We supply control-cabinet builders, who join field wires to internal wires in long rows on a rail.
We need a one-pole push-in feed-through terminal block for 2.5 mm² wire.

1. Volume: 2,000,000 blocks a year.
2. Rail: IEC 60715 TH 35 x 7.5, screwed flat to the panel; 35 ±0.3 mm over lips 1 mm thick. The block clips on by hand and must not slide down an upright rail under its own weight. A screwdriver must free one block from a full row while its neighbours stay.
3. Size: row pitch exactly 5.2 mm. Length up to 55 mm; height above the panel up to 42 mm.
4. Wires: two, 0.2 to 4 mm² solid or up to 2.5 mm² flexible, stripped 10 mm. Ferrules for 2.5 mm² to DIN 46228-4 must fit. Wiring, release and testing are all done from the front.
5. Handling: 2.5 mm² wire, solid or with a ferrule, goes in by hand without a tool. A 3.5 x 0.6 mm screwdriver releases any wire with 40 N or less, without touching live metal. A careless 100 N push must do no harm.
6. Pull-out: 50 N on 2.5 mm² and 60 N on 4 mm².
7. Current: 24 A with at most 45 K rise and 0.77 W lost; 300 A for 1 s.
8. Insulation: 600 V, 8 kV impulse. At least 8 mm through air from live metal to the rail and to the next pole. Insulating parts to flame class V0.
9. Safety: finger-safe (IP20) in a row, in dry indoor cabinets. Row-end parts will be designed to suit the block.
10. Testing: a 2 mm test tip must reach live metal with the wires in place.
11. Accessories: room for two comb jumpers at 5.2 mm pitch, and for marker tags 5.2 mm wide at each wire and on the block. Both will be made to suit.

# The design

## What 5.2 mm leaves to work with

The pitch is the hard limit. Every block needs insulation, a spring wide enough to hold a wire, and copper for 24 A, all side by side. I measure x from the middle of the block, y from one side face and z up from the underside of the foot.

At the release, the width is spent like this:

0.4 front wall + 0.15 play + 0.65 button cheek + 0.05 gap + 3.3 spring + 0.05 gap + 0.6 back wall = 5.2 mm.

Nothing is left for a second full wall. One side therefore stays open, and the next block's flat back closes it. Three sockets in the open face take the pegs of a later end cover.

Height is less tight: 6.0 foot + 10.9 clearance from rail to bar + 0.9 copper + 10.0 bare wire + 7.5 entry = 35.3 mm. The buttons stand 0.4 mm higher. The rail holds the foot 1.5 mm off the panel, so the total is 37.2 mm.

Along the block, each clamp takes 15.25 mm and the middle 18.1 mm, which makes 48.6 mm. The middle holds the jumper recess, an empty bay and a double marker groove.

## Choices that decide the layout

| Question | Chosen | Alternative, and why it loses |
|---|---|---|
| Side of the housing | Open, closed by the neighbour | A second 0.6 mm wall moves the bar's edge in by 0.5 mm. The upright keeps 2.3 x 0.9 = 2.1 mm², less than the wire. Copper of 1.1 mm still gives at most 2.1 x 1.1 = 2.3 mm², because its side flange and fold take more width. |
| Release | Plastic button | A blade pushed straight on the spring touches live metal. |
| What holds the spring's tail | A lug on the copper bar | A plastic wall would creep under a force that never stops. |
| Spring thickness | 0.3 mm | Stiffness grows with the cube: 0.4 mm gives 2.4 times the force. The estimated 25 to 30 N at the button would become about 60 to 70 N. |
| Conductor | Copper | Brass has about four times the resistance (worked below). |
| Rail latch | Leg split into two strands | A solid leg fills the 3.25 mm between its side notches and is far stiffer to push over the lip. |

## A clamp that closes in metal

The bar is a wide U. The wire comes down against the inner face of an upright, at x = ±20.25. A bent steel strip presses it there. The strip's tail leans on a lug raised from the bar, and a tongue on the tail stands in the lug's window. Force from wire to upright, bar, lug and spring returns in metal.

At rest the tip slopes 40° below level, so it meets the wire at 50°. A 4 mm² wire (2.26 mm) swings it about 27° further, which leaves 23° between edge and wire. Pulling the wire drags the edge towards the upright, and it bites harder. A boss behind the leg, the roof over the bow and the end wall then take the load.

I estimate 5.5 N on 0.2 mm² and 9 N on 2.5 mm², still to be tested.

A 10 mm bare end that stands on the bar puts the insulation edge at 17.8 + 10 = 27.8 mm. That is in the funnel, 0.5 mm above its 3.0 mm throat. Insulation more than 3.5 mm across stops a little higher.

## Copper, heat and fault current

The run is 4.45 x 0.9 = 4.0 mm². The smallest section is at the uprights, 2.8 x 0.9 = 2.52 mm². Windows and jumper holes leave 2.57 mm².

- Loss in the bar: about 48 mm of path at a mean of 3.0 mm² is 0.28 mΩ, so 24² x 0.28 mΩ = 0.16 W. I allow 0.3 W for the two clamps. Brass would bring the total to about 0.9 W.
- Fault: 300 / 2.52 = 119 A/mm². For 1 s with no cooling, that heats copper by about 80 K.

## Pressing the button, and pressing it too hard

The button slides 2.3 mm. Its nose swings the spring leg, and the leg lifts it again. At full travel the head lands on a shelf in the housing. The contact is 1.65 x 3.0 = 4.95 mm², so 100 N gives 20 MPa.

A barb under a rib keeps the button in, with 0.45 mm of overlap. A cheek stands in front of the spring on the open side. That makes a left and a right button.

## Holding on to a rail that varies by 0.6 mm

A stiff hook goes under one lip and a sprung catch under the other. To snap on, the catch moves 1.3 + 35.0 − 35.2 = 1.1 mm, or 1.4 mm on the widest rail.

The recess is 35.2 mm, which alone would leave a 35.0 mm rail loose. A wedge at the root of the catch narrows it to 35.2 − 0.9 x 1.0/1.2 = 34.45 mm at the back of the lip. The latch stays sprung by 0.55 mm on a 35.0 mm rail and by 0.25 mm on a 34.7 mm one. A wedge of 0.65 mm would leave only 0.04 mm there, which moulding scatter can use up.

If scatter takes 0.15 mm, 0.10 mm is left. The strand beside the rail is about 0.95 mm thick and 7 mm long. In conditioned PA6 it gives about 12 x 1200 x 0.37 / 7³ = 15.5 N/mm, so it still presses with 1.6 N. At a friction of 0.2 that holds 0.3 N, and the block weighs 0.06 N.

Moving 1.4 mm strains that strand by about 3 x 0.95 x 1.4 / 7² = 8 %; conditioned PA6 is usually allowed about 6 %. The strands must be longer or thinner, and the grip worked out again.

The deeper wedge has a price: the catch reaches 1.3 − 0.75 = 0.55 mm under the lip, where the shallower one would leave 0.76 mm. Its hold and creep must be tested before the housing is released.

## Pieces and how they are made

| Piece | Count | Material | Process | What the process asks |
|---|---|---|---|---|
| Housing | 1 | PA6 V0, unfilled so that the latch can bend | Injection moulding | 0.5° draft; parted at the open face; one slide from the top; foot cored from both sides to a 1.2 mm web |
| Current bar | 1 | Copper ETP, half-hard, tinned | Progressive die | 0.75 mm inner bend radius; lugs lanced from the bar itself |
| Spring | 2, alike | Stainless spring steel 301 | Stamped and formed on a multi-slide | Inner radii of 1.2 mm or more; overbent, then preset |
| Buttons | 1 left, 1 right | PA6-GF30 V0, for a stiff nose | Injection moulding | Profile drawn across the block; the cross slot cored from above |

Nothing is bought finished. Resin and strip are bought in, and no screws are used.

## Assembly through the open side

1. Lay the housing open side up.
2. Squeeze each spring through its stroke, which presets it, and set it in the bar.
3. Push bar and springs in together. Two crush ribs press the bar on its floor.
4. Push in the buttons from the top until the barbs catch. The play and a slight bend of the stem let them pass.
5. Work both buttons and test continuity.

## Check against the brief

| Need | Verdict |
|---|---|
| 2,000,000 a year | To be tested on production tools; every piece is moulded or stamped |
| Clip on by hand | To be tested with the changed strands; a dry housing makes the latch stiffer, so it is conditioned in moisture |
| No sliding on an upright rail | To be tested with the changed strands, also after creep: for the present ones I estimate 0.3 N of friction on a 34.7 mm rail, against 0.06 N of weight |
| One block out of a full row | Not met yet: flat back, no pegs, tool pocket in the latch; it tilts off about the hook, but the latch strands are overstrained and must be longer or thinner |
| Pitch, length, height | Met: 5.2, 48.6 (limit 55) and 37.2 mm (limit 42) |
| 10 mm strip | Met: the insulation edge stays 0.5 mm above the throat |
| All work from the front | Met: entries, buttons and test hole open at the top |
| Wire range, ferrules | To be tested; I estimate a 2.7 mm opening, and the entry is 4.8 mm at its narrow end |
| Push in without a tool | To be tested |
| Release at 40 N or less | To be tested; estimate 25 to 30 N |
| Tool clear of live metal | Met by the plastic button: the gap beside it is at most 0.4 mm, the blade 0.6 mm |
| 100 N push | 20 MPa on the shelf; to be tested |
| Pull-out 50 and 60 N | To be tested |
| 45 K, 0.77 W | To be tested; about 0.45 W expected |
| 300 A for 1 s | Bar about 80 K; contacts to be tested |
| 8 mm through air | Met: 10.9 mm to the rail; 2 x (1.25 + 1.45) + 5.2 = 10.6 mm from spring to spring through the jumper recess, the shortest way to the next pole. Jumper pins must end above z 14 to keep it |
| 600 V, 8 kV | To be tested through the thin back wall |
| Flame class V0 | Both resins are V0 grades; to be tested at the thinnest walls |
| IP20 | Met in a row: the widest opening is 8.7 mm, and the bar lies 17.5 mm down in it, out of reach of a tapered 12 mm test finger |
| 2 mm test tip | Not shown: a hole that tapers from 2.2 to 2.05 mm leads to the left spring's bow, but 0.05 mm is too little for moulding scatter; widen its narrow end |
| Jumpers and markers | Met: two shafts over 1.9 x 1.6 mm holes in the bar; a groove at each end and a double one in the middle, all 5.2 mm wide |

These weak spots stay open too:

- **Thin walls.** The back wall falls to 0.5 mm behind the button's nose, and to about 0.4 mm beside the entries (0.3 mm at the rim). The wall between the left button and the test hole is only 0.35 mm, and 0.26 mm at the rim. These places need care in filling the mould, and must be thickened if a filling study fails.
- **Spring set.** After a 60 N pull on a 4 mm² wire, I expect the empty clamp to stand about 0.35 mm open. A 0.2 mm² wire (0.5 mm) then bends the spring only 0.15 mm. Spring or boss must change to reduce the set. The clamp's grip on a 0.2 mm² wire must be tested after such a pull.
- **Open side.** The last block in a row is not safe without its end cover, which isn't in the model yet and must be ready before any row goes live.

design.py (build123d, millimetres) builds the pieces and their assembly, and ends with product, the parts list, where each made piece names the folder of its shop programs. Its other words: bodies: what moves as one, the first standing still; joins: how the copies of a body hold; joints: a tree, each at 0 in the pose drawn; flexible: thin and springy; stops: copies that meet at the end of a range; followers: pushed along until they touch; order: each copy with the way it comes from, and how far; show: about six seconds of the product at work; stands: false if it is held, hung or bolted down; mounted: what a wall, door or bench holds; limbs: a latch, tab or flap that bends as part of its piece; yearly: how many are made in a year; spec: the ratings, loads, sizes and flows of such a product; tools: tool points with their payload.

FILE: design.py
from math import cos, radians, sin, tan

from build123d import *


# x runs along the block, y from its open face to its back, z up from the latch.
# An outline lists corners (x, z) or (x, z, radius). Paired features are given for the left clamp, but those of the bar for the right.
LENGTH, PITCH, HEIGHT = 48.6, 5.2, 35.3
END, MID = LENGTH / 2, PITCH / 2
DRAFT = 0.5
BACK, BAY_DEEP, CORE_DEEP = 4.6, 4.0, 3.5  # depths of chambers, of bays and pockets, and of small holes
WEB_FRONT, WEB_BACK = 2.0, 3.2  # the foot is cored from the back too

# DIN foot for the IEC 60715 top-hat rail TH 35
RAIL_X, RAIL_Z, RAIL_RECESS, RAIL_SLOT, HOOK_REACH, CATCH_REACH = -0.25, 6.0, 35.2, 1.2, 1.5, 1.3
RAIL_GRIP = 0.9  # a wedge at the root of the catch keeps the latch sprung against the lip
RAIL_LEFT, RAIL_RIGHT, LIP_Z = RAIL_X - RAIL_RECESS / 2, RAIL_X + RAIL_RECESS / 2, RAIL_Z - RAIL_SLOT
ARCH_X, SOLE_TOP = -0.4, 6.9
LATCH_X, LATCH_Z, LATCH_SWING = -18.9, 12.4, 11

# Current bar, of half-hard copper: 2.5 mm2 or more is left at every bend, window and hole
BAR_T, BAR_FRONT, BAR_Z, BAR_SHOULDER, BAR_NECK = 0.9, 0.15, 16.9, 18.0, 18.9
BAR_R, BAR_K = 0.75, 0.38  # the side flanges fold round this radius too
BAR_TOP, FLANGE_BACK, FOLD = BAR_Z + BAR_T, BAR_FRONT + BAR_T, radians(90) * (BAR_R + BAR_K * BAR_T)
CONTACT_X, UPRIGHT_FRONT, UPRIGHT_TOP = 20.25, FLANGE_BACK + BAR_R, 26.3
FLANGE_X, FLANGE_Z, CORNER_R = 17.2, 19.7, 0.45
LUG_X, LUG_TOP = 13.25, 20.9
CLAMP_Y, LUG_W, LUG_FOOT_W = 2.9, 1.1, 1.6  # the lug is lanced from behind the front edge, in the plane of the spring
LUG_ROOT = LUG_X - BAR_T - BAR_R
WINDOW_END = LUG_ROOT + FOLD + LUG_TOP - BAR_TOP - BAR_R
JUMPER_X, JUMPER_PITCH, JUMPER_L, JUMPER_W, JUMPER_R = -5.0, 4.7, 1.9, 1.6, 0.2
JUMPER_HOLES = [(JUMPER_X + side * JUMPER_PITCH / 2, MID) for side in (-1, 1)]

# Spring, of 1.4310 strip in temper C1500 (EN 10151), stress relieved, so that it yields at 1350 MPa or more.
# It is overbent and preset. It then presses with 2.5 N at rest, 5.5 N on 0.2 mm2 and 9 N on 2.5 mm2, and the stroke opens it 2.7 mm.
SPRING_T = 0.3  # thin enough to close again after the stroke
SPRING_W = 3.3  # fills the pocket from side flange to back wall
BOW_X, BOW_Z, BOW_R, KNEE_R = -12.65, 26.95, 1.7, 1.2
LEG_SLOPE, LEG_Z, LEG_FLAT = 60, 26.2, 0.6
TIP_SLOPE, TIP_R, LEG_SWING = 40, 0.6, 35  # the corners of the edge follow the fold of the flange
# The tail leans on the lug and its tongue on two steps in the lug's window, so the clamp's force closes in the bar
TONGUE_W, TONGUE_L, STEP_X = LUG_FOOT_W - 0.1, BAR_T - 0.05, LUG_X + SPRING_T + 0.05
TAIL = (-LUG_X - SPRING_T / 2 - BOW_X, BAR_TOP - TONGUE_L - BOW_Z)  # from the centre of the bow

# Button
BUTTON_X, BUTTON_TOP, HEAD_L, BUTTON_FRONT, BUTTON_W, PLAY = -14.15, 35.7, 2.8, 0.55, 3.85, 0.2
BUTTON_OUT, BUTTON_IN, BUTTON_Y = BUTTON_X - HEAD_L / 2, BUTTON_X + HEAD_L / 2, BUTTON_FRONT + BUTTON_W / 2
CROSS_W, CROSS_DEEP = 1.0, 0.9
CHEEK_X, CHEEK_Z, BARB_Z = -13.55, 26.3, 27.5
CHEEK_T, CHANNEL_FRONT = 0.65, 0.4  # cheek and front wall share the room before the spring
STROKE, HEAD_Z, STEM_T, NOSE_T, NOSE_Z, BARB = 2.3, 33.5, 1.1, 0.8, 26.6, 0.45
SHELF_Z = HEAD_Z - STROKE
BUTTON_AT = Vector(BUTTON_X, BUTTON_FRONT + CHEEK_T, HEAD_Z)

# Housing
ENTRY_X, ENTRY_Y, MOUTH_D, ENTRY_SLOT, ENTRY_SLOT_Z = -18.8, 2.35, 5.1, 2.5, 28.5
ENTRY_D, THROAT_D = 4.8, 3.0  # for the collar of a DIN 46228-4 ferrule of 2.5 mm2, and for the IEC 60947-1 gauge A3
FUNNEL_Z, THROAT_Z = 29.1, 27.3
THROAT = (THROAT_D / 2 - CONTACT_X, FLANGE_BACK + THROAT_D / 2)  # under the entry, flush with upright and side flange
ROOF_Z, CHAMBER_X, DIVIDER_X, DIVIDER_T, BLOCK_X = 26.6, -21.35, -9.9, 0.85, -12.15
SLOT_Z, SLOT_TOP = BAR_Z - 0.04, BAR_TOP + 0.15  # the bar's slot, at the open face
PROBE_X, PROBE_D = -11.1, 2.2
SHAFT_L, SHAFT_TOP, SHAFT_FRONT, SHAFT_WEB, WINDOW_Z = 8.1, 26.4, 0.8, 0.7, 19.1
MARKER_X = 5.05
GRIP_Z, GRIP_PITCH, GRIP_COUNT, GRIP_H = 16.8, 1.2, 9, 0.3
SOCKET_D, SOCKET_LEAD, SOCKET_Z = 1.4, 0.25, 15.0  # for the pegs of an end cover
SOCKETS = [(-21.3, SOCKET_Z, 0), (20.75, SOCKET_Z, 0.9), (11.0, 31.9, 0)]  # x, z, stretch of the oblong
NOTCH_DEEP = 0.7
NOTCHES = [(-16.2, BAR_Z, 5.0), (4.4, BAR_Z, 6.3), (16.0, BAR_Z, 4.8), (13.9, SOLE_TOP, 3.4)]  # x, top of the rib, length
GAP_TAIL_DEEP, CORING_DEEP, LOW_RIB_H = 1.5, 0.9, 0.4
WEB_RIB_Y, BAY_RIB_Y, BOSS_Y, POST_Y, CAP_Y = 1.2, 0.3, 1.7, 0.8, 1.5  # how far each stands behind the open face
BLOCK_Z, BLOCK_TOP, POCKET_Z = 18.8, 21.9, 12.5
CRUSH_X, CRUSH_Y, CRUSH_Z, BOSS_LEAD = DIVIDER_X + DIVIDER_T / 2, 1.0, BAR_TOP - 0.08, 0.3
CORES_TOP = HEIGHT + 4


def flipped(corners, about=0):
    return [(2 * about - x, *rest) for x, *rest in reversed(corners)]


def both(corners, about=0):
    return corners, flipped(corners, about)


def oblong(x0, x1, z0, z1):
    return [(x0, z0), (x1, z0), (x1, z1), (x0, z1)]


GRIP_RIB = [(GRIP_H, -0.4, 0), (0, -0.2, 0.15), (0, 0.1, 0.15), (GRIP_H, 0.55, 0)]
END_FACE = [
    (-END, 15.9), (GRIP_H - END, 16.1),
    *[(x - END, GRIP_Z + k * GRIP_PITCH + z, r) for k in range(GRIP_COUNT) for x, z, r in GRIP_RIB],
    (GRIP_H - END, 27.2), (-END, 27.4), (-24.0, 29.35, 0.3), (-23.4, 29.35, 0.2), (-23.05, 28.75, 0.2), (-22.55, 28.75, 0.2),
    (-21.65, 33.9, 0.3), (-22.2, 34.2, 0.3), (-22.8, 33.6, 0.2), (-23.25, 33.95, 0.2), (-22.9, HEIGHT, 0.5)]
MARKER_GROOVE = [
    (0.15, HEIGHT, 0.2), (-0.1, 33.9, 0.3), (0.3, 33.5, 0.3), (1.45, 34.15, 0.3), (2.15, 33.5, 0.2), (1.8, 32.9, 0.3), (1.85, 32.2, 0.2),
    (4.45, 32.2, 0.2), (4.15, 33.7, 0.5), (4.35, 34.5, 0.2)]
HOOK = [
    (END, 14.2, 4), (23.4, 11.2, 5), (END, 8.2, 4), (END, 5.2, 1.2), (19.3, 0.3, 1.8), (17.0, 0.3, 1.8), (16.05, 3.3, 2),
    (RAIL_RIGHT - HOOK_REACH, LIP_Z, 0.2), (RAIL_RIGHT, LIP_Z), (RAIL_RIGHT, RAIL_Z)]
ARCH = [(10.8, RAIL_Z, 1.0), (10.8, 3.75, 0.3), (10.0, 3.75, 0.3), (ARCH_X, 12.7, 15.5), (-10.8, 3.75, 0.3), (-11.6, 3.75, 0.3), (-11.6, RAIL_Z)]
LATCH = [
    (-15.9, RAIL_Z, 0.7), (-15.05, LATCH_Z, 0.9), (-17.15, LATCH_Z, 0.6), (RAIL_LEFT, RAIL_Z, 0.5), (RAIL_LEFT + RAIL_GRIP, LIP_Z),
    (RAIL_LEFT + CATCH_REACH, LIP_Z, 0.2), (-17.25, 0, 2), (-END, 0, 0.9), (-END, 4.1, 0.7), (-23.3, 4.1), (-21.15, 4.8, 1.0), (-20.4, LATCH_Z, 1.1), (-END, LATCH_Z, 1.2)]
OUTLINE = END_FACE + MARKER_GROOVE + flipped(MARKER_GROOVE, MARKER_X) + flipped(END_FACE) + HOOK + ARCH + LATCH
LATCH_SLOT = [(-19.7, LATCH_Z, 0.6), (-18.2, LATCH_Z, 0.6), (-19.1, 2.8, 0.5), (-17.9, 2.75, 0.55), (-18.1, 1.5, 0.55), (-20.75, 1.5, 0.4)]
TOOL_POCKET = [(-22.95, 1.25, 0.2), (-21.5, 1.25, 0.2), (-21.1, 5.5), (-23.7, 5.5), (-23.7, 4.2), (-22.7, 3.9, 0.6)]
FOOT_CAVITY = [
    (-20.4, 13.5), (-13.85, 13.5, 1.6), (-14.75, SOLE_TOP), (-10.8, SOLE_TOP, 0.4), (-10.8, 5.0), (ARCH_X, 13.4, 16), (10.0, 5.0), (10.0, SOLE_TOP, 1.5),
    (18.3, SOLE_TOP, 0.6), (18.3, 4.1, 0.8), (16.95, 3.7), (17.7, 1.3, 0.9), (18.9, 1.3, 0.9), (23.35, 5.8, 0.4), (23.35, 8.1, 3), (22.5, 11.2, 6),
    (22.95, 13.3), (18.6, 13.3, 1.7), (18.6, 16.0), (0.4, 16.0), (0.4, 11.6, 1.3), (-10.4, 11.6, 1.3), (-10.4, 16.0), (-20.4, 16.0)]
END_GAP = [(-23.3, 16.4), (-22.1, 16.7), (-22.1, 27.1), (-21.3, 27.3), (-22.0, 28.5), (-22.3, 27.95), (-23.3, 27.95, 0.4)]
GAP_TAILS = [[(-23.4, 13.5), (-22.3, 13.5), (-23.1, 15.0, 1.6), (-22.3, 16.6), (-22.3, 17.2), (-23.1, 17.2), (-23.4, 16.0)],
             [(23.4, 14.4), (22.85, 14.4), (22.85, 15.9, 1.2), (22.3, 16.6), (22.3, 17.2), (23.1, 17.2), (23.4, 16.0)]]
CHAMBER = [
    (DIVIDER_X, SLOT_TOP), (DIVIDER_X, BLOCK_Z), (BLOCK_X, BLOCK_Z), (BLOCK_X, BLOCK_TOP), (DIVIDER_X, BLOCK_TOP),
    (DIVIDER_X, 24.0), (-10.5, 24.0, 0.4), (-10.5, 29.15, 2.1), (-14.0, 29.15), (-14.85, BARB_Z),
    (BUTTON_OUT - PLAY, BARB_Z), (BUTTON_OUT - PLAY, ROOF_Z), (CHAMBER_X, ROOF_Z), (CHAMBER_X, SLOT_Z, 0.5)]
# The boss goes on round behind the button's cheek, and backs the leg against the stroke and against a pull on the wire
BOSS = [(-13.2, 24.9), (-12.15, 24.9), (-10.15, 28.4, 1.4), (-14.1, 28.4, 1.4), (-14.1, 26.1), (-13.2, 26.1)]
POST = [(-16.8, 18.0), (-14.9, 18.0), (-14.9, 22.0), (-16.0, 22.0), (-16.8, 20.9)]
POST_HOLE = [(-16.25, 18.7), (-15.45, 18.7), (-15.45, 21.2), (-15.85, 21.2), (-16.25, 20.65)]
BLOCK_HOLE, LUG_CAP = oblong(-11.5, DIVIDER_X, 19.7, 21.0), oblong(-13.0, BLOCK_X + 0.2, LUG_TOP + 0.1, BLOCK_TOP - 0.1)
BLOCK_BEVEL = [(BLOCK_X - 0.1, 0.6), (BLOCK_X - 0.1, 0), (BLOCK_X + 0.5, 0)]  # in x and y
# A rib under each divider is crushed as the bar is pressed in
CRUSH_RIB = [(CRUSH_X - 0.35, SLOT_TOP + 0.1), (CRUSH_X - 0.15, CRUSH_Z), (CRUSH_X + 0.15, CRUSH_Z), (CRUSH_X + 0.35, SLOT_TOP + 0.1)]
BAR_LEAD_IN = oblong(-21, 21, BAR_Z - 0.35, BAR_TOP + 0.45)
WEB_RIB, SOCKET_GAP = oblong(-19.3, -10.2, 14.2, 15.0), oblong(SOCKETS[0][0], -20.2, SOCKET_Z - 0.4, SOCKET_Z + 0.85)
NOSE_TRACK = [(-15.6, 27.2), (-15.6, 23.1), (-14.6, 23.1), (-14.6, 22.4), (-13.4, 22.4), (-13.4, 27.2)]
BAY = [(0.35, BAR_Z + 0.4), (-DIVIDER_X - DIVIDER_T, BAR_Z + 0.4), (-DIVIDER_X - DIVIDER_T, 25.1), (9.7, 25.1), (9.7, 28.5, 2.6), (11.0, 29.45),
       (11.0, 30.1), (9.8, 30.1, 1.4), (9.3, 31.3), (1.2, 31.3, 0.5), (1.2, 32.9), (0.35, 32.9)]
BAY_RIB = [(5.7, 19.4), (6.5, 19.4), (6.5, 28.2), (5.7, 28.2), (5.7, 21.8), (2.9, 21.8), (2.9, 20.7), (5.7, 20.7, 0.4)]
BAY_RIB_BEVEL = [(2.8, 0.9), (2.8, 0), (3.5, 0)]  # in x and y
BAY_RIB_RAMP = [(0, 27.4), (1.3, 28.3), (0, 28.3)]  # in y and z
LOW_RIBS = [oblong(0, 3.2, 20.8, 21.7), oblong(5.8, 6.4, 28.0, 31.6)]
CORING_SLOT = [(-11.5, 34.3, 0.2), (-11.5, 29.5, 0.2), (-10.1, 29.5, 0.6), (-10.1, 25.5, 0.2), (-9.5, 25.5, 0.2), (-9.5, 30.35, 0.5),
               (-10.5, 30.35, 0.3), (-10.5, 34.3, 0.2)]


def outline(corners):
    """A face inside these corners, each rounded to its radius."""
    points, ends = [Vector(c[:2]) for c in corners], []
    with BuildSketch() as sketch:
        with BuildLine():
            for k, point in enumerate(points):
                back, on = (points[k - 1] - point).normalized(), (points[(k + 1) % len(points)] - point).normalized()
                run = sum(corners[k][2:]) / tan(radians(back.get_angle(on) / 2))
                ends.append((point + back * run, point + on * run))
                if run:
                    TangentArc(*ends[-1], tangent=-back)
            for k, (start, _) in enumerate(ends):
                Line(ends[k - 1][1], start)
        make_face()
    return sketch.sketch


def prism(shape, start, end, taper=DRAFT):
    """An outline or a sketch in x and z, drawn from one depth to another and narrowing as it goes."""
    with BuildPart() as part:
        with BuildSketch(Plane.XZ.offset(-start)):
            add(outline(shape) if isinstance(shape, list) else shape)
        extrude(amount=end - start, dir=(0, 1, 0))
        if taper:
            draft(part.faces().filter_by(Axis.Y, reverse=True), Plane((0, start, 0), z_dir=(0, end - start, 0)), taper)
    return part.part


def column(corners, start, end, taper=0):
    """An outline in x and y, drawn from one height to another."""
    with BuildPart() as part:
        with BuildSketch(Plane.XY.offset(start)):
            add(outline(corners))
        extrude(amount=end - start, dir=(0, 0, 1))
        if taper:
            draft(part.faces().filter_by(Axis.Z, reverse=True), Plane((0, 0, start), z_dir=(0, 0, end - start)), taper)
    return part.part


def beam(corners, start, end):
    """An outline in y and z, drawn along the block."""
    with BuildPart() as part:
        with BuildSketch(Plane.YZ.offset(start)):
            add(outline(corners))
        extrude(amount=end - start, dir=(1, 0, 0))
    return part.part


def bore(x, y, steps):
    """A round core that stands upright, from (diameter, z) pairs."""
    with BuildPart() as part:
        with BuildSketch(Plane((x, y, 0), x_dir=(1, 0, 0), z_dir=(0, -1, 0))):
            add(outline([(0, steps[0][1]), *[(d / 2, z) for d, z in steps], (0, steps[-1][1])]))
        revolve(axis=Axis((x, y, 0), (0, 0, 1)))
    return part.part


def top_cores():
    """The rooms that open upward: wire entries, button channels, probe hole and jumper shafts."""
    cut, entry_top = Mode.SUBTRACT, ENTRY_D + 2 * (HEIGHT - FUNNEL_Z) * tan(radians(DRAFT))
    with BuildPart() as clamp:
        # wire entry, its funnel and its slot in the open face
        for z, at, d in (FUNNEL_Z, (ENTRY_X, ENTRY_Y), ENTRY_D), (THROAT_Z, THROAT, THROAT_D), (ROOF_Z - 0.2, THROAT, THROAT_D - 0.05):
            with BuildSketch(Plane.XY.offset(z)), Locations(at):
                Circle(d / 2)
        loft(ruled=True)
        add(bore(ENTRY_X, ENTRY_Y, [(ENTRY_D, FUNNEL_Z), (entry_top, HEIGHT - 0.6), (MOUTH_D, HEIGHT + 0.05), (MOUTH_D, CORES_TOP)]))
        edge = ENTRY_X - ENTRY_SLOT / 2
        side = [(edge - 0.5, CORES_TOP), (edge - 0.5, HEIGHT + 0.1), (edge - 0.03, HEIGHT - 0.3, 0.5), (edge + 0.03, ENTRY_SLOT_Z, 0.5)]
        add(prism(side + flipped(side, ENTRY_X), -1, ENTRY_Y, 0))
    with BuildPart() as channel:
        room = oblong(BUTTON_OUT - PLAY, BUTTON_IN + PLAY, CHANNEL_FRONT, BACK)
        add(column(room, HEIGHT, BARB_Z - 0.1, DRAFT))
        add(column(room, HEIGHT, CORES_TOP))
        # shelf that stops the head, guides the stem and leaves the cheek free, and ramped rib that the barb snaps under
        shelf = oblong(BUTTON_OUT + STEM_T + 0.05, 0, BUTTON_AT.Y + PLAY, PITCH)
        add(column(shelf, SHELF_Z, ROOF_Z - 1, -DRAFT), mode=cut)
        rib = BUTTON_OUT + BARB
        add(prism([(rib - 1, ROOF_Z - 1), (rib + 0.03, ROOF_Z - 1), (rib, BARB_Z + 0.6), (rib - 1, BARB_Z + 2.6)], 0, BUTTON_AT.Y - 0.1, 0), mode=cut)
    with BuildPart() as cores:
        add([clamp.part, channel.part])
        mirror(about=Plane.YZ)
        add(bore(PROBE_X, MID, [(PROBE_D - 0.15, BOW_Z + BOW_R - 0.15), (PROBE_D, HEIGHT - 0.3), (PROBE_D + 0.2, HEIGHT + 0.05), (PROBE_D + 0.2, CORES_TOP)]))
        edge = JUMPER_X - SHAFT_L / 2
        side = [(edge - 0.3, CORES_TOP), (edge - 0.3, HEIGHT + 0.1), (edge - 0.07, HEIGHT - 1.4), (edge, SHAFT_TOP)]
        add(prism(side + flipped(side, JUMPER_X), -1, PITCH + 1, 0))
        add(column(oblong(edge, edge + SHAFT_L, SHAFT_FRONT, BACK), SHAFT_TOP, BAR_TOP - 0.2, DRAFT))
        add(column(oblong(JUMPER_X - SHAFT_WEB / 2, JUMPER_X + SHAFT_WEB / 2, 0, PITCH), SHAFT_TOP - 2, BAR_Z, -DRAFT), mode=cut)
    return cores.part


def socket(x, z, stretch):
    """A round or oblong hole in the open face, with its lead-in."""
    with BuildPart() as hole:
        for d, deep, taper in (SOCKET_D, CORE_DEEP, DRAFT), (SOCKET_D + 2 * SOCKET_LEAD, SOCKET_LEAD + 0.1, 45):
            with BuildSketch(mode=Mode.PRIVATE) as mouth, Locations((x, z)):
                SlotOverall(d + stretch, d) if stretch else Circle(d / 2)
            add(prism(mouth.sketch, 0, deep, taper))
    return hole.part


def jumper_openings():
    """For each jumper shaft, a pocket under the bar and a bevelled window over it."""
    left, right = JUMPER_X - SHAFT_L / 2, JUMPER_X - SHAFT_WEB / 2
    with BuildPart() as openings:
        add(prism(oblong(left - 0.5, right - 0.05, POCKET_Z, BAR_Z + 0.2), 0, BACK - 0.1))
        add(prism(oblong(left + 0.1, right - 0.1, BAR_TOP - 0.2, WINDOW_Z), 0, SHAFT_FRONT + 0.3))
        add(beam([(0, WINDOW_Z - 0.3), (0.4, WINDOW_Z - 0.3), (0, WINDOW_Z + 1.1)], left + 0.15, right - 0.15))
        mirror(about=Plane.YZ.offset(JUMPER_X))
    return openings.part


def notch(x, top, length):
    side = [(x - length / 2, 0), (x - length / 2 + NOTCH_DEEP, NOTCH_DEEP)]
    return column(side + flipped(side, x), top + 0.2, top - 1.1)


def boss(corners):
    """The post in a spring's bow, with its lead-in."""
    with BuildPart() as post:
        add(prism(corners, BACK, BOSS_Y))
        chamfer(post.faces().sort_by(Axis.Y)[0].edges(), BOSS_LEAD)
    return post.part


def make_housing():
    with BuildPart() as housing:
        add(prism(OUTLINE, 0, PITCH))
        # latch, foot, double end walls, empty bay and clamp chambers, with the slot for the bar between them
        add([prism(LATCH_SLOT, PITCH, 0), prism(TOOL_POCKET, 0, BAY_DEEP),
             prism(FOOT_CAVITY, 0, WEB_FRONT), prism(FOOT_CAVITY, PITCH, WEB_BACK),
             *[prism(gap, 0, BAY_DEEP) for gap in both(END_GAP)], *[prism(tail, 0, GAP_TAIL_DEEP) for tail in GAP_TAILS],
             prism(BAY, 0, BAY_DEEP), prism(CORING_SLOT, 0, CORING_DEEP), prism(CHAMBER + flipped(CHAMBER), 0, BACK),
             *[prism(track, BACK - 0.1, BACK + 0.1, 0) for track in both(NOSE_TRACK)]], mode=Mode.SUBTRACT)
        # ribs, bosses in the bows, stop posts, caps over the lugs and crush ribs
        add([prism(WEB_RIB, WEB_FRONT, WEB_RIB_Y), prism(BAY_RIB, BAY_DEEP, BAY_RIB_Y),
             *[prism(rib, BAY_DEEP, BAY_DEEP - LOW_RIB_H) for rib in LOW_RIBS],
             *[boss(corners) for corners in both(BOSS)], *[prism(post, BACK, POST_Y) for post in both(POST)],
             *[prism(cap, BACK, CAP_Y) for cap in both(LUG_CAP)], *[prism(rib, BACK, CRUSH_Y) for rib in both(CRUSH_RIB)]])
        # lead-ins, coring holes, notches in the ribs, jumper openings and sockets
        add([prism(BAR_LEAD_IN, 0, 0.5, 40), *[column(bevel, BLOCK_Z - 0.1, BLOCK_TOP + 0.1) for bevel in both(BLOCK_BEVEL)],
             column(BAY_RIB_BEVEL, 20, 22), beam(BAY_RIB_RAMP, 5, 7),
             *[prism(hole, 0, CORE_DEEP) for hole in both(POST_HOLE) + both(BLOCK_HOLE)],
             *[notch(*place) for place in NOTCHES], jumper_openings(),
             *[socket(*place) for place in SOCKETS], prism(SOCKET_GAP, 0, WEB_FRONT - 0.1)], mode=Mode.SUBTRACT)
        add(top_cores(), mode=Mode.SUBTRACT)
    return housing.part


def lug_window():
    """The cut round the right lug, in x and y: wide at its root, where the spring's tongue stands, and narrow beyond the steps."""
    side = [(LUG_ROOT, LUG_FOOT_W / 2), (STEP_X, LUG_FOOT_W / 2), (STEP_X, LUG_W / 2), (WINDOW_END, LUG_W / 2)]
    return [(x, CLAMP_Y - y) for x, y in side] + [(x, CLAMP_Y + y) for x, y in reversed(side)]


def make_current_bar():
    cut, outer = Mode.SUBTRACT, CONTACT_X + BAR_T
    with BuildPart() as bar:
        # right half: run and upright, with the wider front edge
        add(prism([(0, BAR_Z), (outer, BAR_Z, BAR_R + BAR_T), (outer, UPRIGHT_TOP), (CONTACT_X, UPRIGHT_TOP),
                   (CONTACT_X, BAR_TOP, BAR_R), (0, BAR_TOP)], UPRIGHT_FRONT, BACK, 0))
        add(column([(0, BAR_FRONT), (BAR_SHOULDER, BAR_FRONT), (BAR_NECK, UPRIGHT_FRONT), (0, UPRIGHT_FRONT)], BAR_Z, BAR_TOP))
        # side flange
        add(column([(FLANGE_X, BAR_FRONT), (outer, BAR_FRONT, BAR_R + BAR_T), (outer, BACK), (CONTACT_X, BACK),
                    (CONTACT_X, FLANGE_BACK, BAR_R), (FLANGE_X, FLANGE_BACK)], FLANGE_Z, UPRIGHT_TOP))
        fillet([e for e in bar.edges().filter_by(Axis.Y) if abs(e.center().X - FLANGE_X) < 0.01], CORNER_R)
        # the lug's window, its wide foot and its narrow top
        add(column(lug_window(), BAR_Z, BAR_TOP), mode=cut)
        inner, step = LUG_X - BAR_T, LUG_TOP - (WINDOW_END - STEP_X)
        add(prism([(LUG_ROOT - 1, BAR_Z), (LUG_X, BAR_Z, BAR_R + BAR_T), (LUG_X, step), (inner, step), (inner, BAR_TOP, BAR_R),
                   (LUG_ROOT - 1, BAR_TOP)], CLAMP_Y - LUG_FOOT_W / 2, CLAMP_Y + LUG_FOOT_W / 2, 0))
        add(column(oblong(inner, LUG_X, CLAMP_Y - LUG_W / 2, CLAMP_Y + LUG_W / 2), step, LUG_TOP))
        mirror(about=Plane.YZ)
        with BuildSketch(Plane.XY.offset(BAR_Z)), Locations(JUMPER_HOLES):
            RectangleRounded(JUMPER_L, JUMPER_W, JUMPER_R)
        extrude(amount=BAR_T, mode=cut)
    return bar.part


def spring_runs():
    """The strip from tail to tip as (straight, turn to the left, inner radius); the origin is the centre of the bow."""
    knee, bow, slope, tip = KNEE_R + SPRING_T / 2, BOW_R + SPRING_T / 2, radians(LEG_SLOPE), radians(TIP_SLOPE)
    support = (-TAIL[0] + bow * sin(slope) - knee * (1 - sin(slope))) / cos(slope)
    tail = -TAIL[1] - (knee + bow) * cos(slope) - support * sin(slope)
    leg = (BOW_Z - LEG_Z + bow * cos(slope) - knee * (1 - cos(slope))) / sin(slope)
    reach = (bow + knee) * sin(slope) + leg * cos(slope) + LEG_FLAT + (knee + SPRING_T / 2) * sin(tip)
    return [(tail, LEG_SLOPE - 90, KNEE_R), (support, 180, BOW_R), (leg, -LEG_SLOPE, KNEE_R), (LEG_FLAT, TIP_SLOPE, KNEE_R),
            ((CONTACT_X + BOW_X - reach) / cos(tip), 0, 0)]


def make_spring():
    with BuildPart() as spring:
        with BuildSketch(Plane.XZ):
            with BuildLine():
                at, heading = TAIL, 90
                for straight, turn, radius in spring_runs():
                    line = PolarLine(at, straight, heading)
                    if turn:
                        at, heading = JernArc(line @ 1, line % 1, radius + SPRING_T / 2, turn) @ 1, heading + turn
            trace(line_width=SPRING_T)
        extrude(amount=SPRING_W / 2, both=True)
        fillet([e for e in spring.edges() if abs(e.length - SPRING_T) < 0.001 and e.center().X < BOW_X / 2], TIP_R)
        with Locations([(TAIL[0], side * (SPRING_W + TONGUE_W) / 2, TAIL[1]) for side in (-1, 1)]):
            Box(2 * SPRING_T, SPRING_W, 2 * TONGUE_L, mode=Mode.SUBTRACT)
    return spring.part


def make_left_button():
    head = [(BUTTON_OUT, BUTTON_TOP, 0.2), (BUTTON_IN, BUTTON_TOP, 0.2), (BUTTON_IN, HEAD_Z)]
    stem, nose, neck = BUTTON_OUT + STEM_T, BUTTON_OUT + NOSE_T, BUTTON_OUT + BARB + 0.1
    with BuildPart() as button:
        with Locations(-BUTTON_AT):
            # head, stem and nose, hollowed from the top of the shelf down, to pass the bow and to have room to bend
            add(prism(head + [(stem, HEAD_Z), (stem, SHELF_Z - 0.2), (nose, SHELF_Z - 1.1, 2), (nose, NOSE_Z + 1.0, 1), (BUTTON_OUT + 0.35, NOSE_Z, 0.2),
                              (BUTTON_OUT, NOSE_Z, 0.15)], BUTTON_AT.Y, BUTTON_FRONT + BUTTON_W))
            # cheek in front of the spring, with the barb; to snap in, the button tilts in its play and the stem bends 0.2 mm
            add(prism(head + [(stem, HEAD_Z), (stem, 31.5), (CHEEK_X, 29.3), (CHEEK_X, CHEEK_Z, 0.4), (neck - 0.2, CHEEK_Z), (BUTTON_OUT, CHEEK_Z + 0.2),
                              (BUTTON_OUT, BARB_Z), (neck, BARB_Z), (neck, 30.4), (BUTTON_OUT, 31.6)], BUTTON_AT.Y, BUTTON_FRONT))
        add(cross_slot(), mode=Mode.SUBTRACT)
    return button.part


def cross_slot():
    """The seat for a screwdriver: 3.5 x 0.6 across the block, 2.5 x 0.4 along it."""
    with BuildPart() as slot:
        with Locations(-BUTTON_AT):
            for dx, dy in (CROSS_W, BUTTON_W + 2), (HEAD_L + 2, CROSS_W):
                add(column(oblong(BUTTON_X - dx / 2, BUTTON_X + dx / 2, BUTTON_Y - dy / 2, BUTTON_Y + dy / 2), BUTTON_TOP + 0.5, BUTTON_TOP - CROSS_DEEP, 3))
    return slot.part


def make_right_button():
    with BuildPart() as button:
        add(mirror(make_left_button(), Plane.YZ, mode=Mode.PRIVATE))
    return button.part


if __name__ == "__main__":
    spring = make_spring()
    assembly = Compound(children=[
        Location() * make_housing(),  # Housing-1
        Location() * make_current_bar(),  # Current bar-1
        Location((BOW_X, CLAMP_Y, BOW_Z)) * spring,  # Spring-1
        Location((-BOW_X, CLAMP_Y, BOW_Z), (0, 0, 180)) * spring,  # Spring-2
        Location(BUTTON_AT) * make_left_button(),  # Left button-1
        Location((-BUTTON_AT.X, BUTTON_AT.Y, BUTTON_AT.Z)) * make_right_button(),  # Right button-1
    ])

SIDES = [("left", 1, "Left button-1", "Spring-1"), ("right", -1, "Right button-1", "Spring-2")]
product = {
    "name": "Push-in feed-through terminal block, 2.5 mm2",
    "yearly": 2000000,
    "pieces": {
        "Housing": {"folder": "housing", "material": "PA6 V0", "finish": "#8e8f90 plastic"},
        "Current bar": {"folder": "current_bar", "material": "copper ETP", "finish": "tin"},
        "Spring": {"folder": "spring", "material": "stainless spring steel 301", "finish": "stainless steel", "flexible": True},
        "Left button": {"folder": "left_button", "material": "PA6-GF30 V0", "finish": "#e0741f plastic"},
        "Right button": {"folder": "right_button", "material": "PA6-GF30 V0", "finish": "#e0741f plastic"}},
    # The springs have no join: bar, boss and the buttons' cheeks shut them in.
    "bodies": {"block": ["Housing-1", "Current bar-1", "Spring-1", "Spring-2"], **{f"{side} button": [button] for side, _, button, _ in SIDES}},
    "joins": [["Current bar-1", "Housing-1", "press"], ["Left button-1", "Housing-1", "snap"], ["Right button-1", "Housing-1", "snap"]],
    "joints": [{"name": f"{side} push", "type": "slide", "on": "block", "moves": f"{side} button", "at": [sign * BUTTON_X, BUTTON_Y, HEAD_Z],
                "axis": [0, 0, -1], "range": [0, STROKE]} for side, sign, _, _ in SIDES],
    "stops": [{"joint": f"{side} push", "at": at, "between": [button, "Housing-1"]} for side, _, button, _ in SIDES for at in (0, STROKE)],
    "limbs": [
        # the whole strip bends from tail to tip, so the clamp opens 2.7 mm, less than a stiff leg on a hinge
        *[{"name": f"{side} leg", "of": spring, "box": [[-9, -2, -3.9], [-0.4, 2, 3]], "at": [sign * BOW_X, CLAMP_Y, BOW_Z], "axis": [0, -sign, 0], "range": [0, LEG_SWING]}
          for side, sign, _, spring in SIDES],
        # the two strands bend in an S and carry the catch 1.45 mm aside, with less tilt than a hinge gives
        {"name": "latch", "of": "Housing-1", "box": [[-END - 1, -1, -1], [RAIL_LEFT + CATCH_REACH + 0.1, PITCH + 1, LATCH_Z - 0.7]],
         "at": [LATCH_X, MID, LATCH_Z], "axis": [0, 1, 0], "range": [0, LATCH_SWING]}],
    "followers": [{"joint": f"{side} leg", "between": [f"{side} leg", button], "toward": -1} for side, _, button, _ in SIDES],
    "order": [
        {"put": ["Housing-1"]},
        # the fitting jaws squeeze each spring through its stroke, which presets it, and let it go in the bar
        {"group": "contact", "steps": [{"put": ["Current bar-1"]}, {"put": ["Spring-1", "Spring-2"], "from": [0, 0, 1], "travel": 12}]},
        {"put": ["@contact"], "from": [0, -1, 0], "travel": 8},
        {"put": ["Left button-1", "Right button-1"], "from": [0, 0, 1], "travel": 12}],
    "show": [{"move": {"left push": STROKE}, "seconds": 1}, {"move": {"left push": 0}, "seconds": 1},
             {"move": {"right push": STROKE}, "seconds": 1}, {"move": {"right push": 0}, "seconds": 1},
             {"move": {"latch": LATCH_SWING}, "seconds": 1}, {"move": {"latch": 0}, "seconds": 1}],
    "stands": False, "mounted": ["Housing-1"],
    "spec": {"size": [LENGTH, PITCH, BUTTON_TOP], "grams": 6, "volts": 600, "amps": 24, "hz": 50, "ka": 0.3, "bil_kv": 8,
             "watts_lost": 0.77,  # the rated most; bar and clamps lose about 0.45 W
             "ip": 20,  # only in a row, where the next block or an end cover shuts the open face
             "work": [{"drive": f"{side} push", "by": "hand", "out": f"{side} leg", "travel": 34} for side, *_ in SIDES],  # with a screwdriver
             # a hard push on each button, and the pull on a 4 mm2 wire, most of which goes through the spring into the roof, not the bar
             "loads": [*[{"joint": f"{side} push", "newtons": 100} for side, *_ in SIDES],
                       *[{"on": "Current bar-1", "newtons": 60, "way": [0, 0, 1], "at": [-sign * CONTACT_X, CLAMP_Y, LUG_TOP]} for _, sign, *_ in SIDES]],
             "mates": [["Housing-1", "DIN foot"]],
             # it tilts off about the fixed hook before it lifts
             "swap": {"pull": [0, 0, 1], "grip": "Housing-1", "release": "latch", "live": False, "tools": True}},
}
